We want a sing-along robot for toddlers from one year up. Parents buy it to get little ones singing. It plays songs in pop, rap or rock, records the child's voice and plays it back, lights up its chest, and rocks its head to the beat. Marketing wants it in headphones, with a loose pretend microphone (up to 50 g) that it can hold in a hand. Give the kids a few things to press. Plan on 100,000 a year.

It has to stay under 310 mm tall and 1.2 kg with cells and microphone, so a small child can carry it. Leave at least 20 mm for the fingers wherever they lift it. It runs at 6 V on ordinary AA cells, and parents should need a tool to get at them. The head should sway at least 5 degrees each way, about once a second, and I don't want to hear the motor over the song. Kids will grab the head while it moves. Nothing may break, a trapped finger may feel 10 N at most, and no gap beside the moving head may open past 5 mm. Headphones and hands must survive a 70 N pull, anything pressable a 50 N push, and nothing that fits in a child's throat may come off.

We're a toy maker with our own injection moulding shop. The slides in our moulds only run square to the opening direction, so don't draw anything that needs an angled one. Final assembly is people at benches with screwdrivers. They plug leads in quickly, so no plug on a board may fit the wrong socket. Aim for 14 dollars to make, without cells. Every extra mould and every extra motor hurts.

## Design

**What a toddler does to it**

The songs are the easy part. The hard cases are a child who holds the head while it rocks, and one who drags the toy about by its headphones. I make the headband the carrying handle, because it will be used as one anyway. Its middle then lies 134.5 mm above the neck's pivot. A 70 N push there, fore and aft, gives 70 × 0.1345 = 9.4 N m at the neck. This load sizes the structure. The drive needs only a fraction of it, so the two must be kept apart.

**A spine carries the loads and the shells carry the looks**

I could hang the head on the torso shells, but they are split front to back, with a large lens in one half and a speaker in the other. Instead, a box-section ABS spine of 36 by 22 mm with 2.4 mm walls rises from the feet to the neck. At its foot the same push gives 70 N × 239 mm = 16.7 N m. Over a section modulus of about 1,700 mm³ that is 10 MPa, as long as the two screwed halves act as one.

The head turns on a 6 mm steel pin held in the spine, with a bearing near the wall of each head shell. The bearings' middles are 66 mm apart, so the push loads each with 142 N. The rear one bends the pin over 32 mm, which gives 142 × 32 / 21.2 = about 215 MPa. A 5 mm pin would see 370 MPa. The pin is cold headed from C10C, with a collar trapped in the spine. The wire has to be bought in a drawn, strengthened state.

**Where the head drive goes**

The torso is the obvious place. However, the main board's back lies 13.4 mm in front of the middle and the speaker's magnet ends 12 mm behind it. That leaves 25.4 mm, and the spine takes 22. A taller torso would eat into the height limit. The head is nearly empty, so the gear case goes there, fixed to the top of the spine, and the head shells rock around it. No lead has to cross a moving joint.

One brushed 130 motor does the work. A round belt on pulleys of 7.6 and 19 mm takes the fast stage, where gear teeth would whine. Three stages of 10 and 34 teeth follow, for 98 to 1 in all. At 6,000 rpm the crank makes 61 turns a minute. With 1 mN m from the motor and 62% efficiency it has 0.001 × 98 × 0.62 = 0.06 N m. Its 3 mm throw on a 25 mm arm sways the yoke by asin(3/25) = 6.9 degrees each way.

**Letting the head give**

If the yoke were fixed to the head, the same push from the side would put 9.4 / 0.025 = 376 N on a plastic crank pin. A slip clutch in the gears wouldn't help, because so short a crank locks near its dead centres. The give must lie between yoke and head.

One preloaded coil spring does that in both directions. It sits in a trough behind the face, between two fingers of the yoke, 14 mm above the pivot. It presses with 7 N as fitted and 10.6 N at the worst stop, which is 0.10 to 0.15 N m. The head needs only about 0.02 N m to be held at full sway, so it follows the yoke. A held head puts at most 0.15 / 0.025 = 6 N on the crank. That asks for 6 N × 3 mm = 0.018 N m plus friction, well inside the 0.06. A head forced to either side lands on the torso's flat top at 7.7 degrees, with a rib on that side.

**Arms without motors**

Motors in the shoulders would triple the drives, so the child poses the arms. Each is an acetal moulding trapped between the torso shells, where an O-ring squeezed from 1.8 to 1.5 mm holds it. With the arm lowered, the microphone asks for 0.05 kg × 9.81 × 47 mm = 0.023 N m, and I estimate 0.06 N m of friction. One arm serves both sides. Arm and hand in one piece would need an angled slide, so the ABS hands are separate, each with a square spigot and one screw. The raised right hand takes the microphone: the C is 45.6 mm across inside, and the 60 mm ball rests on its rim.

**Things to press**

Three caps share a window in the right toe, and the chest lens is a fourth button. All move 1.5 mm on silicone domes with carbon pills, which also return them. Each stem's shoulders then land on a sleeve, so a 50 N push doesn't crush the dome. Ribs on the sole and the spine back the boards.

A slider in the left toe gives off and three styles. Its switch is rated at 0.5 A, and the motor's start takes the supply to 1.2 A. So one pole of the slider switches only the gates of two MOSFETs, which also block reversed cells, and the other pole reports the style.

**Cells, sound and leads**

Four AA cells give the 6 V and lie in the sole, where their weight steadies the toy. The door slides on two tabs and is locked by one captive M3 screw. The 50 mm speaker and the recording capsule are in the rear torso shell, since lens and board fill the front. Looms rise through forks inside the spine. Sockets on a board differ in pin count or in series, so no two are alike.

**Materials and moulds**

At 100,000 a year every plastic piece earns a mould. Shells are 3 mm ABS, gears acetal, and the lens translucent red PC. The headband and the microphone are each two copies of one half, welded by ultrasound. The ear cups' posts pass through the headband and are trapped in the head's seam, so the headphones need no screws.

**Assembly and service**

The gear case is built first and closed into the spine with the looms. Torso shells and arms go round it, then the left hand, feet and sole. The front of the head comes with face, spring, yoke and headphones already in it, and the rear shell closes it with four screws. The right hand, cells and door come last. Parents only open the door. A repairer reaches the drive by taking off the right hand and the head's two shells.

**Check against the brief**

- Height under 310 mm: met, 276.5 mm with the head upright.
- Under 1.2 kg: to be tested against the 1,010 g budget, with cells and microphone.
- 20 mm for fingers: met where the headband is held, with 26.5 mm under its middle and over 20 along its middle 50 mm.
- 6 V from AA cells, opened with a tool: met.
- Sway of 5 degrees, once a second: met, over 6 degrees after the play in the drive, at 61 a minute. Keeping to the beat isn't shown: nothing senses the crank's position, so the way to match it to each song is still to be designed.
- Motor quieter than the song: to be tested.
- Gaps under 5 mm: to be tested between head and torso. The collar is round about the neck's axis, which keeps them at 1.4 to 4.8 mm as drawn, but that leaves only 0.2 mm for play and moulding tolerance. The head's opening must be narrowed where the gap is widest, by as much as play and tolerance add up to. Missed between the head and both hands: the raised one stands close beside it, and the left thumb, with its arm fully up, stands in front of the head's lower corner, where the sway opens the gap well past 5 mm. The arms and their stops must keep both hands, with or without the microphone, too far from the swaying head to trap a finger; their new places have to be worked out, and a longer reach would ask more of the O-ring. The model below still has the old hands, opening and sockets, and it can't be released until all three are changed.
- 10 N on a trapped finger: to be tested. I estimate 6 N there, and the arm gives way downward.
- Head grabbed while it moves: to be tested. The spring keeps the load on the crank to 6 N.
- 70 N pull: to be tested. The left hand's thin heel is its weak spot. At the spine's foot, the two screws on the pulled side would see about 500 N each if the torso's seat in the feet didn't share the load. Before release I must work out the heel's stress, the seat's share and how far the screws make the spine's halves act as one.
- 50 N push, and no small part coming off: to be tested.
- Microphone held: to be tested, in the raised right hand. Its limit of 50 g is met: 42 cm³ of ABS weigh about 44 g.
- Songs, voice and lights: provided for on the main board. The capsule faces backward, so recording a child in front is to be tested.
- No angled slides: met.
- Plugs that can't be swapped: to be tested. No two sockets on a board are alike, but a short plug may enter a longer socket of its own series. Each socket on a board must therefore get a series to itself, which adds kinds of plug to stock.
- 14 dollars: not costed. Pieces, moulds and bench time still need pricing. One motor, hand-posed arms and the shared mouldings serve it.

Play draws about 0.6 A, so a set of cells lasts only a few hours of singing.

design.py (build123d, millimetres) builds the pieces and their assembly, and ends with product, the parts list, where each made piece names the folder of its shop programs. Its other words: bodies: what moves as one, the first standing still; joins: how the copies of a body hold; joints: a tree, each at 0 in the pose drawn; holds_by: the pair that keeps a setting, or hand, or load; flexible: thin and springy; stops: copies that meet at the end of a range; loops: pins that close a linkage; couples: gears, screws, belts and cables; springs: their two ends; cables: drawn only; order: each copy with the way it comes from, and how far; show: about six seconds of the product at work; along: threaded on before the wire is fixed; beside: lies by the product; window: a spring in windows of both bodies; bends: pressed aside as the other moves; in_place: wound, tied or threaded where it sits; yearly: how many are made in a year; spec: the ratings, loads, sizes and flows of such a product; drives: what moves each axis; tools: tool points with their payload. Part 1 of 3:

FILE: design.py
import math
from functools import cache

from build123d import *


def both(*places):
    """Each place, and its mirror image across the middle."""
    return [(side * p[0], *p[1:]) for p in places for side in (1, -1)]


def polar(start, length, angle):
    return start[0] + length * math.cos(math.radians(angle)), start[1] + length * math.sin(math.radians(angle))


# ---- Mouldings and screws
WALL, THIN = 3, 2.4  # shells; caps, covers and inside frames
DRAFT, RIB_DRAFT = 1, 0.6
PLAY, FLANGE = 0.3, 1.5  # round a moving cap; how far its flange reaches below the shell
LIP, LIP_INSET, REBATE_INSET = 2, 1.6, 1.45  # the stepped joint between two shells
BOSS, PILOT, CLEAR, BORE, TOWER = 6.4, 2.3, 3.2, 6.6, 10.4  # for ST2.9 tapping screws
SMALL_BOSS, SMALL_PILOT, SMALL_CLEAR = 4.8, 1.7, 2.5  # for ST2.2 tapping screws
SCREW, LONG_SCREW, SMALL_SCREW = (2.9, 9.5), (2.9, 19), (2.2, 6.5)
BOARD = 1.6
RUN = 0.15  # between a steel pin and the moulding that turns on it
DIRECTOR = 0.5  # the height of the ridge that melts in an ultrasonic weld

# ---- Head, about its own middle
HEAD_W, HEAD_H, HEAD_FRONT, HEAD_BACK, HEAD_CROWN = 142, 121, 46.5, 53, 3.5
HEAD_SQUARE, HEAD_FULL = 4.7, 7  # 2 is an ellipse, 8 nearly a box: seen from the front, and from the side
HEAD_Y, HEAD_Z = 6, 175.5
NECK_Z, HEAD_LEAN = 135, -6
FACE_W, FACE_H, FACE_SQUARE, FACE_PROUD = 110, 92, 4.7, 0.5
FACE_FLOOR, FACE_SCREWS = 34, both((30, 26), (30, -22))
HEAD_JOINT, HEAD_SCREWS = 13, both((44, 35), (44, -35))
COLLAR_W, COLLAR_TOP = 110.6, -51  # the opening that takes the torso's collar
COLLAR_FRONT, COLLAR_BACK = (0, 35.4, 3.4), (-HEAD_Y, 34.8, 2.25)  # its halves: middle, depth, squareness
EAR_D, EAR_H, EAR_UP, EAR_HUG = 67, 17.5, 2, 1.5
EAR_SAUCER, EAR_DOME, EAR_SUNK = 7.5, (47, 63), 2.5  # the height of a cup's saucer; the dome on it, fore and aft and upright; where both start
EAR_POSTS, EAR_POST, EAR_NECK, EAR_GROOVE, EAR_POST_END = (10, -10), (9, 11), 6.4, (-3.3, 0.15), -6.3
TONGUE, TONGUE_AT, TONGUE_ENDS = (3.8, 23), 2.7, (-19, 23)  # the arch's end inside a cup
ARCH_W = 25
ARCH_ROWS = [(75.7, 22, 9.5), (75, 34, 9.5), (71.7, 47, 9.5), (62.5, 61, 11), (49.5, 74.5, 13), (34, 85, 14), (18, 91.5, 14), (0, 94, 14)]  # x, height, thickness

# ---- Torso
TORSO_W, TORSO_FRONT, TORSO_BACK = 109, 31, 37
TORSO_BOTTOM, TORSO_WAIST, TORSO_TOP = 33, 68, 125  # the top is a flat deck inside the head
TORSO_TAPER, TORSO_LEAN = 0.0015, 0.18  # of the width, for each mm of height; of the depth, at the top
COLLAR_R = 55  # the torso's sides above the shoulders, about the neck's axis
LENS_TIP, LENS_CORNER, LENS_SIDE, LENS_TOP = 42.5, (37.5, 55), (36.3, 82), (20, 119)
LENS_FLANGE_TOP = 93
UPPER_SCREWS, LOWER_SCREWS = both((36, 106)), both((27, 44))
CHEST_Z, MAIN_BOARD_AT, MAIN_BOARD_SCREWS = 78, 13.4, both((44, -12))
MAIN_BOARD, MAIN_BOARD_WINGS = (62, 48), (96, 14)
REFLECTOR, REFLECTOR_SCREWS, LENS_PINS, LENS_PIN_D = (56, 44), both((12.5, 0)), both((21.5, 0)), 3.6
LEDS = both((14, 13), (14, -14))
SPEAKER_Z, SPEAKER_AT, SPEAKER_D, SPEAKER_SCREWS, CLAMP_AT = 74.5, 28, 50, [(0, 31), (0, -31)], 24
SPEAKER_SEAT, GASKET_T, GASKET_BORE = 30, 3, 44  # the foam is squeezed by a third
GRILLE_D, GRILLE_PITCH = 2.4, 5
ELECTRET_AT, ELECTRET_SEAT, ELECTRET_D, ELECTRET_H, BOOT_D, BOOT_GRIP = (-15, 109), 26.5, 9.7, 4.5, 12.5, 3  # in the rear shell

# ---- Spine
SPINE_W, SPINE_HALF, SPINE_FOOT, SPINE_TOP = 36, 11, 31, 142
SPINE_LOWER, SPINE_UPPER, SPINE_MOUNT = both((10, 52)), both((10, NECK_Z)), (12.6, 5.8)
SPINE_WINDOWS = [*both((SPINE_W / 2, 60, 92)), (SPINE_W / 2, 126, 131.5)]  # side, from, to
LOOM_CLIPS, CLIP_AT = [(3, 45), (-3, 45), (-8, 105)], 3.8
NECK_PIN_D, NECK_PIN_LEVELS, NECK_COLLAR_D = 6, (-46, -1.5, -0.1, 28), 8.4  # rear end, both faces of the collar, front end
NECK_LAND, NECK_BOSS, SPINE_BOSS, SPINE_SEAT = 6, 11, 13, 10.4

# ---- Head drive. Places are x and height; levels are measured forward from the spine's parting
CRANK_ARM, THROW = 25, 3
PINION, WHEEL, PINION_SHIFT, BACKLASH = 10, 34, 0.3, 0.1
FINE, COARSE = 0.6, 0.8  # modules of the first two stages and of the last
SMALL_PULLEY, LARGE_PULLEY, BELT_D, BELT_SPAN, BELT_AT = 7.6, 19, 1.2, 26, -10.2
CRANK_XY = (0, NECK_Z + CRANK_ARM)
SECOND_WAY, FIRST_WAY, PULLEY_WAY, MOTOR_WAY = 50, 100, 180, 210  # from each shaft to the next faster one
SECOND_XY = polar(CRANK_XY, COARSE * (PINION + WHEEL) / 2, SECOND_WAY)
FIRST_XY = polar(SECOND_XY, FINE * (PINION + WHEEL) / 2, FIRST_WAY)
PULLEY_XY = polar(FIRST_XY, FINE * (PINION + WHEEL) / 2, PULLEY_WAY)
MOTOR_XY = polar(PULLEY_XY, BELT_SPAN, MOTOR_WAY)
SECOND_LEVELS, FIRST_LEVELS, PULLEY_LEVELS = (-3.2, -0.2, 7.3), (-7.2, -4.2, 0.3), (-12.2, -8.2, -3.7)  # rear face, step, front face
CRANK_LEVELS, CRANK_D, CRANK_PIN_D = (3, 6.8, 8.8, 13.5, 18), 11.5, 5  # both faces of its wheel, journal, pin, tip
GEAR_PIN, GEAR_PIN_AT, GEAR_PIN_LAND, GEAR_BOSS = (2, 26), -16.5, 3, 4.2  # every wheel passes the next shaft's boss by 0.4 or more
CASE_WALL, CASE_FRONT, CASE_BACK = 2, 11, -14.7
CASE_OUTLINE = [(-17, SPINE_TOP + 0.25), (17, SPINE_TOP + 0.25), (28, 153), (28, 202), (-26, 202), (-43, 184), (-43, 162)]
CASE_SCREWS = [(21, 195), (-21.5, 194.5), (21, 157), (-22, 156)]
MOTOR_D, MOTOR_FLATS, MOTOR_L, MOTOR_BOSS, MOTOR_TAGS = 20.1, 15.1, 25, 6.1, 6.6  # size 130
MOTOR_SCREWS, STRAP_AT, MOTOR_BOARD = [(0, 13.6), (0, -13.6)], -12.3, (25, 14, 1)
YOKE_AT, YOKE_T, YOKE_W, YOKE_SLEEVE = 14.5, 3, 20, 4
NECK_SPRING = (7, 0.6, 5, 19, 12)  # across, wire, active coils, free and fitted length: 7 N as fitted and 10.6 N at a stop
SPRING_ARM, SPRING_AT, FINGER_W = 14, 21.4, 2.8  # above the neck pin, so the head gives at 0.1 to 0.15 N m; its level; the yoke's fingers
NECK_STOP = 7.7  # where a forced head lands on the torso's deck, either way and wherever the crank stands
RATIO = LARGE_PULLEY / SMALL_PULLEY * (WHEEL / PINION) ** 3  # 98 to 1
SWAY = math.degrees(math.asin(THROW / CRANK_ARM))  # 6.9 degrees each way

# ---- Feet
FOOT_W, FOOT_L, FOOT_TOP = 86, 116, 56
FOOT_X, FOOT_Y, FOOT_SPLAY = 37, -19, 17
HIP_W, HIP_L, HIP_Y, HIP_TOP = 88, 66, 4, 45  # joins the heels
PAD_D, PAD_H, PAD_NECK, PAD_FLANGE, PADS, SEAM = 9.6, 2.2, 7, (13, 2.5), both((56, -60), (46.3, 22.5)), 7
SOLE_EDGE, SOLE_JOINT, SOLE_SCREWS, SOLE_PILOTS = 5.5, 22, both((69, -18), (53, 6)) + [(16, -46)], (40, 40, 38.5, 38.5, 42)
KEY_SLOPE, KEY_SHIFT, KEY_W, KEY_LOW, KEY_CORNER, KEY_HIGH = 40, 3.5, 68, -22, -6, 24
KEY_STEMS, KEY_BOARD_AT, KEY_BOARD, KEY_SCREWS = [(-19, 1), (0, 1), (19, 1)], 30, (56, 19), both((9.5, -4.5))
SHELF_Z, SHELF_SCREWS, SHELF_PILOTS = 30, both((15, -7)), (43, 43)
KEY_FLANGE_W, KEY_SKIRT = 38, 38.5
KEY_TRAVEL, DOME_D, DOME_H, MAT_T, SLEEVE_BORE = 1.5, 8.2, 4.5, 1, 8.6
PILL, PILL_GAP, KEY_PROPS = (3, 0.5), 1.1, both((22, -22))  # the pill closes half a millimetre before the stop
AIR_WAY = (1.2, 0.3)  # the groove that vents a dome
SLOT_X, SLOT_Z, SLOT_H, KNOB_W, SLIDER_STEP, SLIDER_WAYS = 2, 17.5, 5, 6.5, 3, 4
SLIDER_TRAVEL = SLIDER_STEP * (SLIDER_WAYS - 1)
SWITCH_BOARD, SWITCH_BOARD_Y, SWITCH_SCREWS, SWITCH_PILOT = (40, -12, 14), -37, both((15.5, 10)), 47  # width, front and rear edge
SWITCH, SWITCH_Y, LEVER = (21, 7, 6.6), -6.6, 3
SWITCH_PINS = [(-SLIDER_STEP * k, SWITCH_Y + row) for row in (-1.5, 1.5) for k in range(-2, 3)]

# ---- Cell bay for four IEC LR6 (AA) cells
CELL_D, CELL_L, CELL_PITCH, CELL_Z = 14.3, 50.3, 14.8, 11.8
CELL_SPRING = (5, 0.4, 4, 11, 5.5)  # across, wire, active coils, free and fitted length: 2.9 N on the shortest cell, 3.8 N on the longest
CONTACT_T, CONTACT_W, CONTACT_LOW, CONTACT_BOSS, CONTACT_TAB, CONTACT_BEND = 0.4, 11, 5, (2, 1), (3, 5), 0.4  # its plate reaches that far below the cell's axis
CONTACT_SLOT, CELL_LIP, POLE_NOTCH = 1, 1.2, 6.6  # the lips stop a reversed cell 0.8 short of the plus contact
BAY_Y, BAY_WALL, BAY_TOP = -6, 2, 19.3
BAY_W, BAY_L, ROOF = 4 * CELL_PITCH + 0.4, CELL_L + 2 * CONTACT_T + CONTACT_BOSS[1] + CELL_SPRING[-1], BAY_TOP + BAY_WALL
DOOR_X, DOOR_L, DOOR_SLIDE, DOOR_TABS, DOOR_SCREW = (-37, 32.5), 61.5, 2.6, (BAY_Y - 14, BAY_Y + 14), (37.5, -14)
DOOR_TOP, DOOR_BOSS, NUT_AT, RETAINER = PAD_H + THIN, 7, 11.5, (6, 0.5)
CAPTIVE_L, CAPTIVE_THREAD, CAPTIVE_WAIST = 10, 4, 2.2  # the door's M3 screw

# ---- Arms
SHOULDER_X, SHOULDER_Z, SHOULDER_RISE = 52.5, 90.5, 5
ARM_D, ARM_START, ARM_REACH = 20, 1.2, 13  # the reach ends at the middle of the wrist's ball
HUB_LEVELS = (-11.6, -8.6, -5.6, -3.2, -0.9)  # the arm inside the torso: its end, both faces of its flange and of its groove
HUB_D, HUB_FLANGE, HUB_BORE, O_RING = 17.9, 24.8, 12, (15, 1.8)
BULKHEAD_T, STOP_T = 2.4, 2.8
WRIST_FLAT, SPIGOT, SPIGOT_L, SPIGOT_CORNER = 6, 11, 10.5, 3
HAND_R, HAND_WALL, HAND_SWEEP = 25, 4.4, 252
HAND_ROWS = [(-15, -2, 14), (0, -4, 25), (15, -5, 37), (30, -5.5, 41), (45, -6, 41.5), (60, -6, 37.5), (75, -5.5, 29.5), (90, -5, 27), (105, -5, 26), (120, -5, 25),
             (135, -6, 23.5), (150, -8, 22), (165, -10.5, 21), (180, -11.5, 21), (195, -11, 22.5), (210, -10, 24.5), (225, -9, 24.5), (240, -7.5, 23.5), (255, -5, 20.5), (270, -2, 16)]  # angle, wrist edge, thumb edge
FINGER_GROOVES, GROOVE_FROM = (3.5, 13), 200
LEFT, RIGHT = 1, -1
HAND_TURN = {LEFT: 65.5, RIGHT: -3.5}  # from the way in which its spigot points to where the C starts
WRIST_AT, WRIST_ROLL = {LEFT: (30.5, 27, -6.5), RIGHT: (34, 10, -0.5)}, {LEFT: -56.5, RIGHT: 133.5}  # the arm's ball, on the hand
HEEL_D, HEEL_RUN, HEEL_DEPTH = 16, {LEFT: -14, RIGHT: 8}, 17  # the swelling between wrist and C
HEEL_CORE = {LEFT: (18, 25.5), RIGHT: (6.5, 24.8)}  # its hollow starts that far to the side, and that far from the C's axis
HEEL_RIB = 24  # the left heel's wide hollow is ribbed that far to the side, behind the spigot
ARM_PITCH = {LEFT: 43, RIGHT: 7}  # how far below level the wrist points
ARM_RANGE = {LEFT: (0, 30), RIGHT: (-10, 30)}  # downward from the pose, after which a hand would meet head or foot

# ---- Microphone
MIC_BALL, MIC_COLLAR, MIC_NECK, MIC_TAIL, MIC_L, MIC_WALL = 60, 38, 28, 16, 115, 2.6
MIC_LIP, MIC_LIP_INSETS = 1.5, (1.25, MIC_WALL - 0.15)
MIC_AT, MIC_HEADING = (-182, 43), 78
MIC_DIP = math.degrees(math.asin((MIC_BALL - MIC_TAIL) / 2 / MIC_L))  # it lies on its ball and its tail

# ---- Sockets: the middle of the row on its board, the number of pins and the JST series. No two on a board are alike, so leads can't be swapped
PIN_PITCH, WIRE_D = {"ZH": 1.5, "PH": 2, "XH": 2.5}, 1
MAIN_SOCKETS = {"supply": ((25.5, -17), 3, "PH"), "keys": ((-25.5, -17), 4, "PH"),
                "speaker": ((-25.5, -2), 2, "PH"), "motor": ((-25.5, 12), 2, "XH"), "electret": ((25.5, 12), 2, "ZH")}  # upright rows
SWITCH_SOCKETS, KEY_SOCKET = {"cells": ((6.5, 10), 2, "PH"), "supply": ((-4.5, 10), 3, "PH")}, ((-7, 5), 4, "PH")  # level rows
MOTOR_LEADS, MOTOR_TAG_HOLE = [(-10.2, 2.2), (-10.2, -2.2)], 2.2

# ---- Frames
FRONT = Plane.XZ.location  # a piece's z points forward, its y up
BACK = Plane((0, 0, 0), (-1, 0, 0), (0, 1, 0)).location
NECK = Pos(0, 0, NECK_Z) * Rot(0, HEAD_LEAN, 0)
HEAD = NECK * Pos(0, HEAD_Y, HEAD_Z - NECK_Z)
EAR = {side: HEAD * Plane((side * HEAD_W / 2, 0, EAR_UP), (0, side, 0), (side, 0, 0)).location for side in (LEFT, RIGHT)}
SHOULDER = {side: Pos(side * SHOULDER_X, 0, SHOULDER_Z) * Rot(0, -side * SHOULDER_RISE, 90 - 90 * side) for side in (LEFT, RIGHT)}  # x points out
ARM = {side: SHOULDER[side] * Rot(side * (ARM_PITCH[side] - 90), 0, 0) for side in (LEFT, RIGHT)}  # z points away from the hand
WRIST = {side: Pos(*WRIST_AT[side]) * Rot(WRIST_ROLL[side], 90, 0) for side in (LEFT, RIGHT)}  # the arm's axes at its ball, in the hand's frame
HAND = {side: ARM[side] * Pos(ARM_REACH, 0) * WRIST[side].inverse() for side in (LEFT, RIGHT)}
CHEST = FRONT * Pos(0, CHEST_Z, MAIN_BOARD_AT)
SPEAKER = BACK * Pos(0, SPEAKER_Z, SPEAKER_AT)
MOTOR = FRONT * Pos(*MOTOR_XY, CASE_BACK)
LEFT_TOE = Pos(FOOT_X, FOOT_Y) * Rot(0, 0, FOOT_SPLAY) * Pos(SLOT_X, 0)
RIGHT_TOE = Pos(-FOOT_X, FOOT_Y) * Rot(0, 0, -FOOT_SPLAY) * Pos(KEY_SHIFT, 0)
KEYS = RIGHT_TOE * Rot(90 - KEY_SLOPE, 0, 0)  # z points out of the toe, against the finger
SWITCH_BOARD_Z = SLOT_Z + SWITCH[2] / 2 + BOARD
SLIDER = LEFT_TOE * Pos(0, SWITCH_BOARD_Y, SWITCH_BOARD_Z) * Rot(0, 180, 0)  # the board's parts hang down
MICROPHONE = Pos(*MIC_AT, MIC_BALL / 2) * Rot(0, 0, MIC_HEADING) * Rot(0, MIC_DIP, 0)
FLIP = Rot(180, 0, 0)
UP = (Align.CENTER, Align.CENTER, Align.MIN)
DOWN = (Align.CENTER, Align.CENTER, Align.MAX)


# ======== Sculpted skins. A form is negative inside its body; it stands on its parting plane and is pulled along z.

def norm(power, *values):
    return sum(abs(v) ** power for v in values) ** (1 / power)


def head_form(x, y, z, depth):
    r = norm(HEAD_SQUARE, 2 * x / HEAD_W, 2 * y / HEAD_H)
    t = z / (depth - HEAD_CROWN * min(r, 1.3) ** 2)
    return norm(HEAD_FULL, r / (1 - 0.025 * t), max(t, 0)) - 1


def brow_form(x, y, z):
    return head_form(x, y, z, HEAD_FRONT)


def nape_form(x, y, z):
    return head_form(x, y, z, HEAD_BACK)


def torso_form(x, y, z, depth, square):
    """Its collar is round about the neck's axis, so the gap to the rocking head never takes a finger. It closes above the deck."""
    t, rise = z / depth, y - TORSO_WAIST
    drawn, up = 1 - 0.03 * t, min(max(rise / (TORSO_TOP - TORSO_WAIST), 0), 1.3)
    half = norm(80, TORSO_W / 2 * (1 - TORSO_TAPER * rise), math.sqrt(max(COLLAR_R ** 2 - min(y - NECK_Z, 0) ** 2, 0)))
    r = norm(square, x / half / drawn, max(t, 0) / (1 - TORSO_TAPER * rise / 2 - TORSO_LEAN * up ** 4))
    end = (rise / (TORSO_TOP + 18 - TORSO_WAIST) / drawn) ** 16 if rise > 0 else (rise / (TORSO_WAIST - TORSO_BOTTOM) / drawn) ** 4
    return (r ** 4.6 + end) ** (1 / 4.6) - 1


def chest_form(x, y, z):
    return torso_form(x, y, z, TORSO_FRONT, 3.2)


def back_form(x, y, z):
    return torso_form(x, y, z, TORSO_BACK, 2.25)


def seat_form(x, y, z):
    """The torso's lower end, upside down and drafted: the hollow in the feet that it sits in."""
    height = TORSO_WAIST - z
    opened = 1 + 0.0005 * max(height - 48, 0)
    return (chest_form if y > 0 else back_form)(x / opened, min(height, 55), abs(y) / opened)


def feet_form(x, y, z):
    """Two splayed shoes and the hip between their heels, blended into one."""
    t, c, s = (z - SEAM) / (FOOT_TOP - SEAM), math.cos(math.radians(FOOT_SPLAY)), math.sin(math.radians(FOOT_SPLAY))
    drawn = 1 - 0.04 * t
    lumps = [norm(3, 2 * x / HIP_W / drawn, 2 * (y - HIP_Y) / HIP_L / drawn, max(z - SEAM, 0) / (HIP_TOP - SEAM))]
    for side in (1, -1):
        across, along = (side * x - FOOT_X) * c + (y - FOOT_Y) * s, (y - FOOT_Y) * c - (side * x - FOOT_X) * s
        lumps.append(norm(2.55, norm(2.6, 2 * across / FOOT_W / (1 - 0.1 * along / FOOT_L), 2 * along / FOOT_L) / drawn, max(t, 0)))
    return norm(-14, *(max(v, 1e-3) for v in lumps)) - 1


def ear_form(x, y, z):
    """A round saucer, and the upright oval dome that rises from it."""
    rise = lambda height: max(z + EAR_SUNK, 0) / (height + EAR_SUNK)
    saucer = norm(1.9, 2 * math.hypot(x, y) / EAR_D, rise(EAR_SAUCER))
    crown = norm(1.9, 2 * math.hypot(x / EAR_DOME[0], y / EAR_DOME[1]), rise(EAR_H))
    return norm(-40, max(saucer, 1e-3), max(crown, 1e-3)) - 1


FORMS = {brow_form: ((0, 0, -14), (70, 60, 55), 64), nape_form: ((0, 0, -14), (70, 60, 60), 64),
         chest_form: ((0, 84, -6), (54, 54, 34), 80), back_form: ((0, 84, -6), (54, 54, 38), 80),
         seat_form: ((0, 0, -2), (54, 34, 34), 64), feet_form: ((0, -10, 2), (72, 56, 50), 96),
         ear_form: ((0, 0, -3), (30, 30, 17), 64)}  # middle, proportions, points round a section


@cache
def section(form, rise, level=None):
    """Points and normals of a form, all round, seen from its middle at that angle of rise; or in the plane z = level."""
    middle, (a, b, h), count = FORMS[form]
    middle, found = (*middle[:2], middle[2] if level is None else level), []
    for k in range(count):
        turn, tilt = 2 * math.pi * (k + 0.5) / count, math.radians(rise)
        way = a * math.cos(tilt) * math.sin(turn), b * math.cos(tilt) * math.cos(turn), h * math.sin(tilt)
        near, far = 0.2, 1.8
        for _ in range(24):
            reach = (near + far) / 2
            point = [m + w * reach for m, w in zip(middle, way)]
            near, far = (reach, far) if form(*point) < 0 else (near, reach)
        slope = [form(*(p + 0.05 * (i == j) for j, p in enumerate(point))) - form(*(p - 0.05 * (i == j) for j, p in enumerate(point))) for i in range(3)]
        found.append((Vector(point), Vector(slope).normalized()))
    return found


def loop(points):
    return Wire([Edge.make_spline(points, periodic=True, parameters=list(range(len(points) + 1)))])


@cache
def skin(form, inset=0):
    """The form's body, lofted through its sections, that much inside its surface. It reaches past the parting plane."""
    rows = [[p - n * inset for p, n in section(form, rise)] for rise in range(0, 86, 5)]
    for end in (0, -1):
        level = sum(p.Z for p in rows[end]) / len(rows[end])
        rows[end] = [Vector(p.X, p.Y, level) for p in rows[end]]
    return Solid.make_loft([loop(row) for row in rows])


def rim(form, inset, z, parting=0):
    """The form's outline on its parting plane, inset, and laid at height z."""
    return loop([Vector(p.X - n.X * inset, p.Y - n.Y * inset, z) for p, n in section(form, 0, parting)])


def band(form, parting, *levels):
    """A body on the form's outline, from one (inset, height) to the next."""
    return Solid.make_loft([rim(form, inset, z, parting) for inset, z in levels], ruled=True)


def oval(width, height, square, z=0):
    """A full oval, between an ellipse and a rectangle."""
    ways = [(math.sin(turn), math.cos(turn)) for turn in (2 * math.pi * (k + 5) / 40 for k in range(40))]
    return loop([Vector(u * width / 2 / norm(square, u, v), v * height / 2 / norm(square, u, v), z) for u, v in ways])


# ======== Moulded features

def lean(height, draft=DRAFT):
    return abs(height) * math.tan(math.radians(draft))


def post(d, tip, root, draft=RIB_DRAFT, mode=Mode.ADD):
    """A round boss, d across at its tip and wider toward its root."""
    way = Plane((0, 0, tip), (1, 0, 0), (0, 0, root - tip))
    add(Solid.make_cone(d / 2, d / 2 + lean(root - tip, draft), abs(root - tip), way) if draft else Solid.make_cylinder(d / 2, abs(root - tip), way), mode=mode)


def hole(d, floor, mouth, draft=0):
    """A cored hole, d across at its floor."""
    post(d, floor, mouth, draft, Mode.SUBTRACT)


def pilot(d, floor, mouth, mode=Mode.SUBTRACT, draft=RIB_DRAFT):
    """A cored hole with a lead-in, d across at its mouth."""
    lead = math.copysign(0.35, floor - mouth)
    profile = Wire.make_polygon([(0, 0, floor), (d / 2 - lean(floor - mouth - lead, draft), 0, floor), (d / 2, 0, mouth + lead), (d / 2 + 0.35, 0, mouth), (0, 0, mouth)])
    add(Solid.revolve(Face(profile), 360, Axis.Z), mode=mode)


def bore(d, floor, mouth):
    """A seat with a lead-in and no draft, for a pin or shaft."""
    pilot(d, floor, mouth, draft=0)


def block(width, length, tip, root, corner=0, draft=RIB_DRAFT, mode=Mode.ADD):
    """A rib or pad, width by length at its tip and wider toward its root."""
    grown = lean(root - tip, draft)
    foot = Face(Wire.make_rect(width + 2 * grown, length + 2 * grown))
    foot = foot.fillet_2d(corner + grown, foot.vertices()) if corner else foot
    body = Solid.extrude_taper(foot, (0, 0, abs(tip - root)), draft) if draft else Solid.extrude(foot, (0, 0, abs(tip - root)))
    add(Pos(0, 0, root) * Rot(180 * (tip < root), 0, 0) * body, mode=mode)


def pocket(width, length, floor, mouth, corner=0, draft=RIB_DRAFT):
    block(width, length, floor, mouth, corner, draft, Mode.SUBTRACT)


def director(path, width):
    """For an ultrasonic weld: a ridge of 90 degrees that points down along the path, in a shallow trap that its melt fills."""
    sunk = DIRECTOR ** 2 / width
    trap = [(0.1, -width / 2), (0.1, width / 2), (-sunk, width / 2), (-sunk, -width / 2)]
    ridge = [(-sunk - 0.05, -DIRECTOR - 0.05), (DIRECTOR - sunk, 0), (-sunk - 0.05, DIRECTOR + 0.05)]
    for corners, mode in ((trap, Mode.SUBTRACT), (ridge, Mode.ADD)):
        add(Solid.sweep(Plane(path @ 0, (0, 0, -1), path % 0) * Face(Wire.make_polygon(corners)), path), mode=mode)


def half_shell(form, lip, parting=0):
    """A hollow half, open at its parting plane, with the lip or the rebate of the stepped joint."""
    with BuildPart() as shell:
        add(skin(form))
        split(bisect_by=Plane.XY.offset(parting))
        if lip:
            add(band(form, parting, (LIP_INSET + 0.04, parting - LIP), (LIP_INSET, parting + 0.5)))
        else:
            add(band(form, parting, (REBATE_INSET - 0.08, parting - 1), (REBATE_INSET, parting + LIP + 0.2)), mode=Mode.SUBTRACT)
        add(skin(form, WALL), mode=Mode.SUBTRACT)
    return shell.part


# ======== Outlines of windows, and the skins of arch, hand and microphone

def face_plug(inset, floor, draft=RIB_DRAFT):
    """The face panel's outline as a body that stands on that floor and opens toward the front."""
    return Solid.make_loft([oval(*(size - 2 * inset + 2 * lean(z - floor, draft) for size in (FACE_W, FACE_H)), FACE_SQUARE, z) for z in (floor, HEAD_FRONT + 3)], ruled=True)


def shield(grow=0):
    """The chest lens, seen from the front."""
    with BuildSketch() as outline:
        with BuildLine():
            dip = (LENS_CORNER[0] * 0.45, LENS_CORNER[1] - 3.5)
            (dip, far_dip), (corner, far_corner), (side, far_side), (top, far_top) = map(both, (dip, LENS_CORNER, LENS_SIDE, LENS_TOP))
            ThreePointArc((0, LENS_TIP), dip, corner)
            ThreePointArc(corner, side, top)
            Line(top, far_top)
            ThreePointArc(far_top, far_side, far_corner)
            ThreePointArc(far_corner, far_dip, (0, LENS_TIP))
        make_face()
        if grow:
            offset(amount=grow, kind=Kind.INTERSECTION)
        fillet(outline.vertices(), max(2.5 + grow, 1))
    return outline.sketch


def key_window(grow=0):
    """The opening that the three caps share, seen along their travel."""
    with BuildSketch() as outline:
        with BuildLine():
            ThreePointArc((-KEY_W / 2, KEY_CORNER), (0, KEY_LOW), (KEY_W / 2, KEY_CORNER))
            Polyline((KEY_W / 2, KEY_CORNER), (KEY_W / 2, KEY_HIGH), (-KEY_W / 2, KEY_HIGH), (-KEY_W / 2, KEY_CORNER))
        make_face()
        fillet(outline.vertices().group_by(Axis.Y)[-1], 21)
        fillet(outline.vertices().group_by(Axis.Y)[0], 3)
        if grow:
            offset(amount=grow)
    return outline.sketch


def prism(outline, low, high, draft=0):
    return extrude(Pos(0, 0, low) * outline, high - low, dir=(0, 0, 1), taper=draft, mode=Mode.PRIVATE)


@cache
def arch_body(inset=0):
    """The front half of the headband; it reaches 3 past the parting plane. A hollow stops short of the ends."""
    rows = ARCH_ROWS + [(-x, y, t) for x, y, t in ARCH_ROWS[-2::-1]]
    path = Edge.make_spline([(x, y, t) for x, y, t in rows])
    start, sections = 0.012 * bool(inset), []
    for k in range(21):
        at = start + (1 - 2 * start) * k / 20
        middle, way = path @ at, path % at
        plane = Plane((middle.X, middle.Y, 0), x_dir=(way.Y, -way.X, 0), z_dir=(-way.X, -way.Y, 0))
        half, deep = middle.Z / 2 - inset, ARCH_W / 2 - inset
        side = [(half + 0.12, -3), (half, 0), (half * 0.95, deep * 0.4), (half * 0.8, deep * 0.76), (half * 0.46, deep * 0.95)]
        drafted = Vector(way.X, way.Y) * lean(1) * ((k == 0) - (k == 20))
        points = [plane.from_local_coords((u, v)) + drafted * v for u, v in (*side, (0, deep), *((-u, v) for u, v in side[::-1]))]
        sections.append(Wire([Edge.make_spline(points, parameters=[0, 0.6, 1.6, 2.5, 3.2, 3.8, 4.4, 5.1, 6, 7, 7.6]), Edge.make_line(points[-1], points[0])]))
    return Solid.make_loft(sections)


@cache
def hand():
    """The right hand: an open C with a raised thumb, parted at z = 0."""
    with BuildPart() as band:
        with BuildSketch() as plan:
            SlotArc(Edge.make_circle(HAND_R, start_angle=0, end_angle=HAND_SWEEP), HAND_WALL)
        extrude(plan.sketch, 45, dir=(0, 0, 1), taper=0.8)
        mirror(about=Plane.XY)
        edges = [Rot(0, 0, turn) * Wire.make_polygon([(HAND_R - 6, 0, low), (HAND_R + 6, 0, low), (HAND_R + 6, 0, high), (HAND_R - 6, 0, high)]) for turn, low, high in HAND_ROWS]
        add(Solid.make_loft(edges), mode=Mode.INTERSECT)
        fillet([e for f in band.faces().filter_by(GeomType.BSPLINE) if abs(f.normal_at().Z) > 0.5 for e in f.edges()], 1.3)
    return band.part


def microphone_profile(inset=0):
    """Ball, collar and tapered handle, along x."""
    ball, collar, neck, tail = (d / 2 - inset for d in (MIC_BALL, MIC_COLLAR, MIC_NECK, MIC_TAIL))
    start, end = math.sqrt(ball ** 2 - collar ** 2), MIC_BALL / 2 + 4 - inset
    with BuildSketch() as profile:
        with BuildLine():
            ThreePointArc((-ball, 0), (0, ball), (start, collar))
            Polyline((start, collar), (end, collar - 0.3), (end + 0.5, neck), (MIC_L, tail))
            TangentArc((MIC_L + tail * 0.93, 0), (MIC_L, tail), tangent=(0, 1))
            Line((MIC_L + tail * 0.93, 0), (-ball, 0))
        make_face()
        fillet(profile.vertices().filter_by(lambda v: abs(v.X - end) < 0.01), 3.4 - inset)
    return profile.sketch


def microphone_body(inset=0):
    with BuildPart() as body:
        revolve(microphone_profile(inset), Axis.X)
    return body.part


# ======== Buttons: a cap with a flange under its shell and a cross-ribbed stem on a silicone dome

def cap_blank(form, at, crown, flange, hollow, proud):
    """A piece of a shell's skin that moves in its window, cut out by three prisms that stand in the frame at."""
    surface = lambda inset: at.inverse() * skin(form, inset)
    with BuildPart() as cap:
        add(surface(-proud) & crown)
        add(surface(WALL + 0.1) & flange)
        add(surface(WALL + FLANGE), mode=Mode.SUBTRACT)
        add(surface(THIN - proud) & hollow, mode=Mode.SUBTRACT)
    return cap.part


def stem(board, sleeve, top):
    """Rests on the dome with a little preload; its shoulders stop on the sleeve."""
    with BuildPart() as cross:
        with Locations(Rot(0, 0, 0), Rot(0, 0, 90)):
            block(SLEEVE_BORE - 0.6, 1.3, board + DOME_H - 0.15, top)
        block(SLEEVE_BORE + 3.2, 1.8, sleeve + KEY_TRAVEL, top)
    return cross.part


def sleeve(low, high):
    post(SLEEVE_BORE + 3.2, high, low)
    pilot(SLEEVE_BORE + 0.1, low - 1, high)


def dome():
    """The thin skirt buckles and is the return spring. The stub under its top is moulded on a carbon pill."""
    r, stub = DOME_D / 2, PILL_GAP + PILL[1]
    with BuildPart() as key:
        with BuildSketch(Plane.XZ):
            Polygon((0, stub), (PILL[0] / 2, stub), (1.6, 2.7), (2.2, 2.7), (r - 0.75, MAT_T), (r - 0.7, 0), (r, 0), (r, MAT_T), (2.45, 3.3), (2.3, DOME_H), (0, DOME_H), align=None)
        revolve(axis=Axis.Z)
    return key.part


def make_carbon_pill():
    with BuildPart() as pill:
        Cylinder(PILL[0] / 2, PILL[1], align=UP)
    return pill.part


KEY_SLEEVE_TOP = KEY_BOARD_AT + 13


def key_prisms(k):
    """Crown, flange and hollow of the cap that is k places from the middle. The steep flanks have no flange."""
    third, prisms = KEY_W / 3, []
    for grow, less, width, low in ((0.05 - PLAY, 0, KEY_W, 0), (1.9, 0, KEY_FLANGE_W, 0), (-PLAY - 1.6, 1.8, KEY_W, -1)):
        window = key_window(grow)
        with BuildSketch() as outline:
            add(window)
            Rectangle(width, 80, mode=Mode.INTERSECT)
            with Locations((k * (third + 10), 0)):
                Rectangle(third + 20 * abs(k) - 2 * less, 80, mode=Mode.INTERSECT)
        prisms.append(prism(outline.sketch, KEY_SKIRT + low, 70, RIB_DRAFT))
    return prisms


def key_cap(k):
    with BuildPart() as cap:
        add(cap_blank(feet_form, KEYS, *key_prisms(k), 0.2))
        add(Pos(*KEY_STEMS[k + 1]) * stem(KEY_BOARD_AT, KEY_SLEEVE_TOP, 68) & KEYS.inverse() * skin(feet_form, WALL / 2))
    return cap.part


def make_green_button():
    return key_cap(-1)


def make_orange_button():
    return key_cap(0)


def make_red_button():
    return key_cap(1)


SHELF = KEYS.inverse() * RIGHT_TOE  # the level shelf of the key holder, in the holder's frame


def make_key_holder():
    """Guides the three stems, carries mat and board, and hangs from two bosses of the foot shell."""
    low = KEY_BOARD_AT + MAT_T
    with BuildPart() as plate:
        with Locations((0, -9.5, SHELF_Z)):
            Box(50, 15, THIN, align=UP)
    with BuildPart() as shelf:
        block(42, 60, low - 15, low + 5)
        add(SHELF * plate.part, mode=Mode.INTERSECT)
        with Locations(*[(x, (SHELF * Pos(x, y - CLEAR / 2 - 0.2, SHELF_Z)).position.Y + 10) for x, y in SHELF_SCREWS]):
            pocket(CLEAR, 20, low, low - 15)  # slots, open toward the heel
    with BuildPart() as holder:
        with Locations((0, 3)):
            block(KEY_BOARD[0], 22, low + THIN, low, 2)
        add(shelf.part)
        with Locations(*KEY_STEMS):
            sleeve(low, KEY_SLEEVE_TOP)
        with Locations(*KEY_SCREWS):
            post(SMALL_BOSS, KEY_BOARD_AT + 7, KEY_BOARD_AT)
            pilot(SMALL_PILOT, KEY_BOARD_AT + 5.8, KEY_BOARD_AT)
    return holder.part


def make_key_mat():
    with BuildPart() as mat:
        with Locations(KEY_STEMS[1]):
            block(KEY_BOARD[0] - 4, KEY_BOARD[1] - 1, MAT_T, 0, 2, 0)
        with Locations(*KEY_STEMS):
            hole(DOME_D - 0.4, 0, MAT_T)
            add(dome())
        with Locations(*KEY_SCREWS):
            hole(SMALL_BOSS + 0.3, 0, MAT_T)
        with Locations(KEY_STEMS[1]):
            pocket(KEY_BOARD[0], *AIR_WAY, 0)
    return mat.part


def make_key_board():
    with BuildPart() as board:
        with BuildSketch():
            with Locations(KEY_STEMS[1]):
                RectangleRounded(*KEY_BOARD, 1.5)
            with Locations(*KEY_SCREWS):
                Circle(SMALL_CLEAR / 2, mode=Mode.SUBTRACT)
        extrude(amount=BOARD)
    return board.part


# ======== Feet

SEAT = Pos(0, 0, TORSO_WAIST) * FLIP
SEAT_PLAY = 0.45
SPINE_MOUNTS = both(SPINE_MOUNT, (SPINE_MOUNT[0], -SPINE_MOUNT[1]))
SLOT_W = KNOB_W + SLIDER_TRAVEL + 0.8


SLOT = LEFT_TOE * Pos(0, 0, SLOT_Z) * FRONT  # z points out of the left toe


def slider_slot():
    with BuildSketch() as outline:
        RectangleRounded(SLOT_W, SLOT_H, 0.6)
    return SLOT * prism(outline.sketch, FOOT_L / 2 - 8, FOOT_L / 2 + 2)


def key_opening():
    return KEYS * prism(key_window(), KEY_BOARD_AT, 70)


FOOT_BOSSES = [(Pos(*place), SOLE_JOINT, floor) for place, floor in zip(SOLE_SCREWS, SOLE_PILOTS)]
FOOT_BOSSES += [(RIGHT_TOE * Pos(*place), SHELF_Z + THIN, floor) for place, floor in zip(SHELF_SCREWS, SHELF_PILOTS)]
FOOT_BOSSES += [(LEFT_TOE * Pos(x, y + SWITCH_BOARD_Y), SWITCH_BOARD_Z, SWITCH_PILOT) for x, y in SWITCH_SCREWS]


def make_foot_shell():
    with BuildPart() as bosses:
        for place, tip, _ in FOOT_BOSSES:
            with Locations(place):
                post(BOSS, tip, FOOT_TOP)
        block(SPINE_W + 5, 2 * SPINE_HALF + 5, SPINE_FOOT - WALL, TORSO_BOTTOM + 1, 3)
    with BuildPart() as ways:
        for place, tip, floor in FOOT_BOSSES:
            with Locations(place):
                pilot(PILOT, floor, tip, Mode.ADD)
        block(SPINE_W + 0.4, 2 * SPINE_HALF + 0.4, SPINE_FOOT, TORSO_BOTTOM + 2, 0.5)
        block(16, 15, SPINE_FOOT - WALL - 1, SPINE_FOOT + 1, 3)  # the looms pass up into the spine
        with Locations(*SPINE_MOUNTS):
            post(CLEAR, SPINE_FOOT - WALL - 1, SPINE_FOOT + 1, 0)
    with BuildPart() as shell:
        add(half_shell(feet_form, False, SEAM))
        add((bosses.part + SEAT * skin(seat_form, -SEAT_PLAY - WALL)) & skin(feet_form, WALL / 2))
        add(SEAT * skin(seat_form, -SEAT_PLAY), mode=Mode.SUBTRACT)
        add([ways.part, key_opening() - skin(feet_form, WALL + FLANGE), slider_slot()], mode=Mode.SUBTRACT)
    return shell.part


BAY_END = {end: Pos(0, BAY_Y + end * BAY_L / 2, CELL_Z) * Rot(0, 0, 90 - 90 * end) * FRONT for end in (1, -1)}  # z points from a contact's back to the cells, y up
LINKS = [BAY_END[-1] * Pos(CELL_PITCH, 0), BAY_END[-1] * Pos(-CELL_PITCH, 0), BAY_END[1]]
TERMINALS = [BAY_END[1] * Pos(1.5 * CELL_PITCH, 0), BAY_END[1] * Pos(-1.5 * CELL_PITCH, 0)]  # plus, minus
PLUS_POLES = [LINKS[0] * Pos(CELL_PITCH / 2, 0), LINKS[2] * Pos(-CELL_PITCH / 2, 0), LINKS[1] * Pos(CELL_PITCH / 2, 0), TERMINALS[0]]
MINUS_POLES = [TERMINALS[1], LINKS[0] * Pos(-CELL_PITCH / 2, 0), LINKS[2] * Pos(CELL_PITCH / 2, 0), LINKS[1] * Pos(-CELL_PITCH / 2, 0)]


def door_outline(grow=0, slide=0):
    with BuildSketch() as outline:
        with Locations(((sum(DOOR_X) + slide) / 2, BAY_Y)):
            RectangleRounded(DOOR_X[1] - DOOR_X[0] + slide + 2 * grow, DOOR_L + 2 * grow, 2 + grow)
        with Locations((DOOR_SCREW[0] - 5 + slide / 2, DOOR_SCREW[1])):
            SlotCenterToCenter(10 + slide, 12.5 + 2 * grow)
    return outline.sketch


def sole_dish(inset):
    """The sole's rounded edge; with an inset, the room inside it."""
    turn, top = SEAM - PAD_H - inset, SEAM + (LIP + 1) * bool(inset)
    rows = [(inset + turn * (1 - math.sin(a)), SEAM - turn * math.cos(a)) for a in map(math.radians, (12, 38, 64, 88))]
    rows = [(rows[0][0], PAD_H + inset), *rows[1:-1], (inset, top)]
    return Solid.make_loft([rim(feet_form, i, z, SEAM) for i, z in rows], ruled=bool(inset))


def sole_deck():
    """The sole's flat floor with the cell bay, the door's seat and the bosses."""
    floor = PAD_H + WALL
    with BuildPart() as deck:
        with Locations((0, FOOT_Y)):
            block(2 * FOOT_W + 10, FOOT_L + 10, floor, PAD_H, draft=0)
        add(prism(door_outline(THIN, DOOR_SLIDE), floor - 1, DOOR_TOP + THIN))
        with Locations((0, BAY_Y)):
            block(BAY_W + 2 * BAY_WALL, BAY_L + 2 * BAY_WALL, ROOF, floor, 2.5)
        with Locations((DOOR_SCREW[0] + DOOR_SLIDE / 2 - 0.5, DOOR_SCREW[1])):
            block(15 + DOOR_SLIDE, 14, DOOR_BOSS + 2, floor, 5)
            block(8.6 + DOOR_SLIDE, 9, NUT_AT + 2.8, DOOR_BOSS + 1, 4)
        with Locations(*SOLE_SCREWS):
            post(TOWER, SOLE_JOINT, floor - 1)
            hole(BORE, SOLE_JOINT - WALL, 0, RIB_DRAFT)
            hole(CLEAR, SOLE_JOINT - WALL, SOLE_JOINT)
        add(prism(door_outline(0.25, DOOR_SLIDE), PAD_H - 1, DOOR_TOP), mode=Mode.SUBTRACT)
        with Locations((0, BAY_Y)):
            pocket(BAY_W, BAY_L - 2 * (CONTACT_SLOT + CELL_LIP), BAY_TOP, PAD_H, 0.5)
            with GridLocations(CELL_PITCH, 0, 3, 1):
                block(1.2, BAY_L - 14, BAY_TOP - 4, BAY_TOP + 0.5)  # cell separators
        upright = lambda place, out: place * Pos(0, -CELL_Z, out) * Rot(-90, 0, 0)
        for places, width in ((LINKS, CELL_PITCH + CONTACT_W), (TERMINALS, CONTACT_W)):
            with Locations(*[upright(place, CONTACT_SLOT / 2) for place in places]):
                pocket(width + 0.3, CONTACT_SLOT, BAY_TOP, PAD_H)
                pocket(CONTACT_TAB[0] + 0.6, CONTACT_SLOT, ROOF + 1, BAY_TOP, draft=0)
        with Locations(*[upright(place, CONTACT_SLOT + CELL_LIP / 2) for place in PLUS_POLES + MINUS_POLES]):
            pocket(POLE_NOTCH, CELL_LIP + 0.4, BAY_TOP, PAD_H)
        with Locations(*[(DOOR_X[0] + 1, y) for y in DOOR_TABS]):
            pocket(7.6, 9.6, floor, DOOR_TOP + THIN + 1, draft=0)
            with Locations((1.275, 0)):
                pocket(5.05, 9.6, 0, floor + 1, draft=0)
        with Locations((DOOR_SCREW[0] + DOOR_SLIDE / 2, DOOR_SCREW[1])):
            pocket(10.2 + DOOR_SLIDE, 10.2, DOOR_BOSS, PAD_H, 5)
            pocket(3.4 + DOOR_SLIDE, 3.4, NUT_AT, PAD_H, 1.6, 0)  # the loosened screw slides with the door
        with BuildSketch(Plane.XY.offset(NUT_AT)):
            with Locations(DOOR_SCREW):
                RegularPolygon(5.65 / 2, 6, major_radius=False)  # an ISO 4032 M3 nut is glued in
        extrude(amount=4, mode=Mode.SUBTRACT)
    return deck.part


def key_props():
    """Two ribs that take a hard push on the toe buttons from the key board's back."""
    with BuildPart() as props:
        with Locations(*[RIGHT_TOE * Pos(*place) for place in KEY_PROPS]):
            block(1.8, 10, 17.5, PAD_H + WALL - 1)
        split(bisect_by=Plane(KEYS).offset(KEY_BOARD_AT - BOARD - 0.2), keep=Keep.BOTTOM)
    return props.part


def make_sole():
    with BuildPart() as sole:
        add(sole_dish(0))
        add(band(feet_form, SEAM, (LIP_INSET, SEAM - 0.5), (LIP_INSET + 0.04, SEAM + LIP)))
        add([sole_dish(WALL), band(feet_form, SEAM, (SOLE_EDGE + 0.5, 0), (SOLE_EDGE + 0.5, PAD_H + WALL + 1))], mode=Mode.SUBTRACT)
        add(sole_deck() & band(feet_form, SEAM, (SOLE_EDGE, 0), (SOLE_EDGE, SOLE_JOINT + 1)))
        add(key_props())
        with Locations(*PADS):
            hole(PAD_NECK, PAD_H + WALL + 0.5, 0)
    return sole.part


DOOR_SEAT, RETAINER_AT = PAD_H + 2.7, DOOR_BOSS - RETAINER[1] - 0.1  # under the screw's head; under its washer


def make_battery_door():
    """Slides its two tabs over the sole's floor and is locked by one captive screw."""
    with BuildPart() as door:
        add(prism(door_outline(), PAD_H, DOOR_TOP))
        with Locations(*[(DOOR_X[0], y) for y in DOOR_TABS]):
            with Locations((1, 0, DOOR_TOP)):
                Box(2, 9, THIN, align=UP)
            with Locations((-1.2, 0, PAD_H + WALL + 0.1)):
                Box(2.4, 9, 2 * THIN - WALL - 0.1, align=UP)
        chamfer(door.edges().group_by(Axis.X)[0].sort_by(Axis.Z)[:2], 0.6)
        with Locations(DOOR_SCREW):
            post(9.6, DOOR_BOSS, DOOR_TOP - 1)
            hole(6.2, DOOR_SEAT, PAD_H)
            hole(CLEAR, PAD_H, DOOR_BOSS)
            hole(RETAINER[0] + 0.3, RETAINER_AT, DOOR_BOSS)
    return door.part

def contact(poles, bent=True):
    """A plate with a boss for each cell. It slides up its slot, and its tab is bent over on the bay's roof."""
    top, roof, (boss_d, rise) = BAY_TOP - CELL_Z, ROOF - CELL_Z, CONTACT_BOSS
    middle = CONTACT_BEND + CONTACT_T / 2
    with BuildLine() as path:
        leg = Line((top, CONTACT_T / 2), (roof - CONTACT_BEND + 0.05, CONTACT_T / 2))
        bend = JernArc(leg @ 1, leg % 1, middle, 90) if bent else PolarLine(leg @ 1, middle * math.pi / 2, 0)
        PolarLine(bend @ 1, CONTACT_TAB[1], direction=bend % 1)
    with BuildPart() as plate:
        with BuildSketch():
            with Locations((0, (top - CONTACT_LOW) / 2)):
                RectangleRounded(CONTACT_W + (poles - 1) * CELL_PITCH, top + CONTACT_LOW, 1)
        extrude(amount=CONTACT_T)
        with BuildSketch(Plane.YZ):
            trace(path.line, CONTACT_T)
        extrude(amount=CONTACT_TAB[0] / 2, both=True)
        with GridLocations(CELL_PITCH, 0, poles, 1):
            post(boss_d, rise + CONTACT_T, CONTACT_T, 45)
            hole(boss_d, rise, 0, 45)
    return plate.part


def make_link_contact():
    return contact(2)


def make_end_contact():
    return contact(1)


def coil(d, wire, coils, free, fitted):
    with BuildPart() as spring:
        post(d, fitted, 0, 0)
        hole(d - 2 * wire, 0, fitted)
    return spring.part


def make_cell_spring():
    """Is seated round a contact's boss and soldered there."""
    return coil(*CELL_SPRING)


def make_pad():
    """Is buttoned through the sole from inside, where its flange stays."""
    floor, (flange, thick) = PAD_H + WALL, PAD_FLANGE
    with BuildPart() as pad:
        post(PAD_D - 1.6, 0, PAD_H, 20)
        post(PAD_NECK, floor, PAD_H, 0)
        post(flange, floor + thick, floor, 0)
        hole(THIN, PAD_H + 0.5, floor + thick, DRAFT)
    return pad.part


KNOB_BACK = SWITCH_Y - SWITCH[1] / 2 - 4.3  # the back of the knob's flange, from the switch board's middle


def make_slider_knob():
    """z points out of the slot; the socket behind it is pushed on the switch's lever."""
    with BuildPart() as knob:
        block(KNOB_W - 0.2, SLOT_H - 0.7, 9, 1, 0.9)
        fillet(knob.edges().group_by(Axis.Z)[-1], 0.7)
        block(10.4, 6.4, 1.2, 0, 1.6, 0)
        block(LEVER + 2.8, LEVER + 2.8, -3.2, 0.5, 1)
        pocket(LEVER - 0.06, LEVER - 0.06, -0.15, -3.2, draft=0)
        pocket(LEVER - 0.06, LEVER - 0.06, -2.7, -3.2, draft=40)  # lead-in
        pocket(2.4, 1.6, 7.2, -1)
    return knob.part


def make_switch_board():
    """Hangs from two bosses of the foot shell, so that its knob is in the slot before the sole goes on."""
    width, front, rear = SWITCH_BOARD
    with BuildPart() as board:
        with BuildSketch() as outline:
            with Locations((0, (front + rear) / 2)):
                Rectangle(width, rear - front)
            fillet(outline.vertices().group_by(Axis.Y)[-1], 2)
            fillet(outline.vertices().group_by(Axis.Y)[0], 7)
            with Locations(*SWITCH_SCREWS):
                Circle(CLEAR / 2, mode=Mode.SUBTRACT)
            with Locations(*SWITCH_PINS):
                Circle(0.45, mode=Mode.SUBTRACT)
        extrude(amount=BOARD)
    return board.part


def make_slide_switch():
    """Two poles, four detented positions, lever level with the board."""
    with BuildPart() as body:
        with Locations((0, SWITCH_Y, 0)):
            Box(*SWITCH, align=UP)
        with Locations((0, SWITCH_Y - SWITCH[1] / 2, SWITCH[2] / 2)):
            Box(LEVER + SLIDER_TRAVEL + 0.2, 6, LEVER + 0.1, mode=Mode.SUBTRACT)
        with Locations(*SWITCH_PINS):
            Box(0.7, 0.4, 3.2, align=DOWN)
    return body.part


def make_switch_lever():
    with BuildPart() as lever:
        with Locations((0, SWITCH_Y - SWITCH[1] / 2 - 0.6, SWITCH[2] / 2)):
            Box(LEVER, 7.1, LEVER)
    return lever.part


# ======== Spine: a box section in two halves that rises from the feet and carries the neck pin and the gear case

def spine_half(bosses_from):
    inner = SPINE_HALF - THIN
    with BuildPart() as half:
        with BuildSketch():
            with Locations((0, (SPINE_FOOT + SPINE_TOP) / 2 - 1)):
                Rectangle(SPINE_W, SPINE_TOP - SPINE_FOOT + 2)
        extrude(amount=SPINE_HALF, taper=DRAFT)
        fillet(half.edges().group_by(Axis.Z)[-1].filter_by(Axis.Y), 2)
        with Locations((0, (SPINE_FOOT + SPINE_TOP) / 2)):
            pocket(SPINE_W - 2 * THIN - 2 * lean(inner), SPINE_TOP, inner, 0, draft=DRAFT)
        with Locations(*both((SPINE_MOUNT[0] + 0.4, SPINE_FOOT))):
            block(7.2, 19, 2.6, inner + 0.5)  # corner blocks for the screws from the feet
        split(bisect_by=Plane((0, SPINE_FOOT, 0), z_dir=(0, 1, 0)))
        with Locations(*[Pos(x, SPINE_FOOT, z) * Rot(-90, 0, 0) for x, z in both(SPINE_MOUNT)]):
            pilot(PILOT, 8.3, 0)
        with Locations(*SPINE_LOWER):
            post(BOSS, 0, inner + 0.5)
        with Locations(*SPINE_UPPER):
            post(BOSS, bosses_from, inner + 0.5)
        with Locations((0, NECK_Z)):
            post(SPINE_BOSS, bosses_from, inner + 0.5)
            block(2 * SPINE_UPPER[0][0], BOSS - 1.4, bosses_from, inner + 0.5)  # ties it to the screws' bosses
    return half.part


def make_spine_front():
    with BuildPart() as spine:
        add(spine_half(THIN))
        with Locations(*[(x - math.copysign(3.25, x), y) for x, y in LOWER_SCREWS]):  # ears that the torso's screws pass through
            block(14.5, 11, THIN, 0, 2, 0)
        with Locations(*LOWER_SCREWS):
            hole(CLEAR, 0, THIN)
        with Locations(*both((SPINE_W / 2 - THIN - 0.9, 100))):  # tongues that locate the rear half
            block(1.5, 12, -2, SPINE_HALF - 1)
        with Locations(*both((SPINE_W / 2 - THIN, 100))):
            block(1, 11, 0, SPINE_HALF - 1)
        with Locations(*SPINE_LOWER):
            pilot(PILOT, SPINE_HALF - 1.8, 0)
        with Locations(*SPINE_UPPER):
            pilot(PILOT, SPINE_HALF - 1.8, THIN)
        with Locations((0, NECK_Z)):
            bore(NECK_PIN_D + 0.05, 0, SPINE_HALF)
            hole(NECK_PIN_D + 0.7, SPINE_HALF - NECK_LAND, 0, RIB_DRAFT)
        with Locations(*LOOM_CLIPS):  # forks that hold the looms while the halves close
            block(6.2, 1.6, CLIP_AT - 2.8, SPINE_HALF - 1)
        with Locations(*LOOM_CLIPS):
            pocket(WIRE_D, 3, CLIP_AT + 2.3, 0)
        with Locations((0, CHEST_Z)):
            block(1.8, 24, MAIN_BOARD_AT - 0.2, SPINE_HALF - 0.5)  # backs the main board against a push on the lens
    return spine.part


def spine_windows():
    with BuildPart() as windows:
        for x, low, high in SPINE_WINDOWS:
            with Locations((x, (low + high) / 2)):
                block(8, high - low, 7, -1)
    return windows.part


def make_spine_back():
    with BuildPart() as spine:
        add(spine_half(0))
        with Locations(*SPINE_LOWER, *SPINE_UPPER):
            hole(CLEAR, 0, SPINE_HALF, RIB_DRAFT)
            hole(6, SPINE_SEAT, SPINE_HALF + 1)
        with Locations((0, NECK_Z)):
            bore(NECK_PIN_D + 0.05, SPINE_HALF, SPINE_HALF - NECK_LAND)
            hole(NECK_PIN_D + 0.7, SPINE_HALF - NECK_LAND, 0, RIB_DRAFT)
            hole(NECK_COLLAR_D + 0.3, 0.1 - NECK_PIN_LEVELS[1], 0, DRAFT)  # traps the pin's collar against the gear case's tab
        add(spine_windows(), mode=Mode.SUBTRACT)
    return spine.part


# ======== Torso

SOCKET = Pos(SHOULDER_X, SHOULDER_Z) * Rot(0, 0, SHOULDER_RISE)  # in a torso shell: x points out along the shoulder's axis
ALONG_X = Rot(0, 90, 0)


def shoulder_ribs():
    """A box behind each shoulder. Its end walls are the arm's bearings, and a rib across it stops the arm's flange."""
    inner, outer = HUB_LEVELS[1] - 0.2, HUB_LEVELS[2] + 0.2
    with BuildPart() as ribs:
        with Locations(SOCKET):
            with Locations((inner - BULKHEAD_T + 7, 0)):
                block(14, HUB_FLANGE + 4.6, 0, TORSO_BACK, 2)
            with Locations(((inner + outer) / 2, 0)):
                pocket(outer - inner - 2 * lean(TORSO_BACK - HUB_D / 2, RIB_DRAFT) + 0.3, HUB_FLANGE + 0.3, TORSO_BACK, 0)
                block(outer - inner + 1, STOP_T, HUB_D / 2 + 0.3, TORSO_BACK)
        mirror(about=Plane.YZ)
    return ribs.part


def shoulder_seats():
    """The bearings of both arms. The lip stops short of them."""
    with BuildPart() as seats:
        with Locations(SOCKET * ALONG_X):
            post(HUB_D + 0.3, HUB_LEVELS[0] - 1, 3, 0)
        with Locations(SOCKET):
            Box(10, HUB_FLANGE + 6, 4, align=DOWN)
        mirror(about=Plane.YZ)
    return seats.part


DECK = Pos(0, TORSO_TOP) * Rot(-90 + DRAFT, 0, 0)  # in a torso shell: z points up out of its drafted top


def torso_shell(form, lip, inside):
    with BuildPart() as deck:
        with Locations(DECK):
            Box(2 * TORSO_W, TORSO_W, 2 * WALL)
        split(bisect_by=Plane.XY)
    with BuildPart() as ring:
        with BuildSketch():
            Polygon((-2.4, 0), (ARM_START - 0.25, 0), (ARM_START - 0.25, ARM_D / 2), (0.3, ARM_D / 2 + 0.8), (-2.4, ARM_D / 2 + 1.4), align=None)
        revolve(axis=Axis.X, revolution_arc=180)
    with BuildPart() as shell:
        add(half_shell(form, lip))
        add([inside & skin(form, WALL / 2), shoulder_ribs() & skin(form, 0.7), deck.part & skin(form, 0.7)])
        split(bisect_by=Plane(DECK), keep=Keep.BOTTOM)
        with Locations((0, TORSO_TOP)):
            Box(2 * TORSO_W, 2 * WALL + 0.6, 2 * LIP, align=DOWN, mode=Mode.SUBTRACT)  # the lip stops short of the deck
        add([SOCKET * ring.part, mirror(SOCKET * ring.part, Plane.YZ, Mode.PRIVATE)])
        add([shoulder_seats(), spine_way()], mode=Mode.SUBTRACT)
    return shell.part


def spine_way():
    with BuildPart() as way:
        with Locations((0, TORSO_BOTTOM), (0, TORSO_TOP)):
            block(SPINE_W + 0.1, 14, SPINE_HALF + 0.25, -LIP - 1, draft=DRAFT)
    return way.part


def make_torso_front():
    board = [(x, y + CHEST_Z) for x, y in MAIN_BOARD_SCREWS]
    with BuildPart() as bosses:
        for places, tip in ((UPPER_SCREWS, 0), (LOWER_SCREWS, THIN)):
            with Locations(*places):
                post(BOSS, tip, TORSO_FRONT)
                pilot(PILOT, 22.5, tip)
        with Locations(*board):
            post(SMALL_BOSS, MAIN_BOARD_AT + BOARD, TORSO_FRONT)
            pilot(SMALL_PILOT, TORSO_FRONT, MAIN_BOARD_AT + BOARD)
    with BuildPart() as shell:
        add(torso_shell(chest_form, True, bosses.part))
        add(prism(shield(), 14, TORSO_FRONT + 3), mode=Mode.SUBTRACT)
    return shell.part


def make_torso_back():
    """With the speaker's seat and grille, and the electret's pocket."""
    with BuildPart() as bosses:
        with Locations(*UPPER_SCREWS, *LOWER_SCREWS):
            post(TOWER, 0, TORSO_BACK)
        with Locations((0, SPEAKER_Z)):
            post(SPEAKER_D + 3.4, SPEAKER_AT - 1.1, TORSO_BACK + 2)
            hole(SPEAKER_D + 0.3, SPEAKER_SEAT, SPEAKER_AT - 2, RIB_DRAFT)
            hole(GASKET_BORE + 1, TORSO_BACK + 3, SPEAKER_AT - 1, RIB_DRAFT)
            with Locations(*SPEAKER_SCREWS):
                post(SMALL_BOSS, CLAMP_AT, TORSO_BACK)
                pilot(SMALL_PILOT, TORSO_BACK, CLAMP_AT)
        with Locations(ELECTRET_AT):
            post(BOOT_D + 3.4, ELECTRET_SEAT - 6, TORSO_BACK)
            hole(BOOT_D + 0.5, ELECTRET_SEAT - BOOT_GRIP, ELECTRET_SEAT - 6, DRAFT)
            bore(BOOT_D - 0.25, ELECTRET_SEAT, ELECTRET_SEAT - BOOT_GRIP)
            hole(BOOT_D - 3.5, TORSO_BACK + 1, ELECTRET_SEAT - 1, RIB_DRAFT)
    with BuildPart() as shell:
        add(torso_shell(back_form, False, bosses.part))
        with Locations(*UPPER_SCREWS, *LOWER_SCREWS):
            hole(BORE, WALL, TORSO_BACK, RIB_DRAFT)
            hole(CLEAR, -1, WALL + 1)
        with Locations(ELECTRET_AT):
            hole(GRILLE_D, ELECTRET_SEAT, TORSO_BACK)
        with BuildSketch(Plane.XY.offset(SPEAKER_SEAT + 0.5)):
            with Locations((0, SPEAKER_Z)):
                for ring in range(5):
                    with PolarLocations(ring * GRILLE_PITCH, max(6 * ring, 1)):
                        Circle(GRILLE_D / 2)
        extrude(amount=10, mode=Mode.SUBTRACT)
    return shell.part
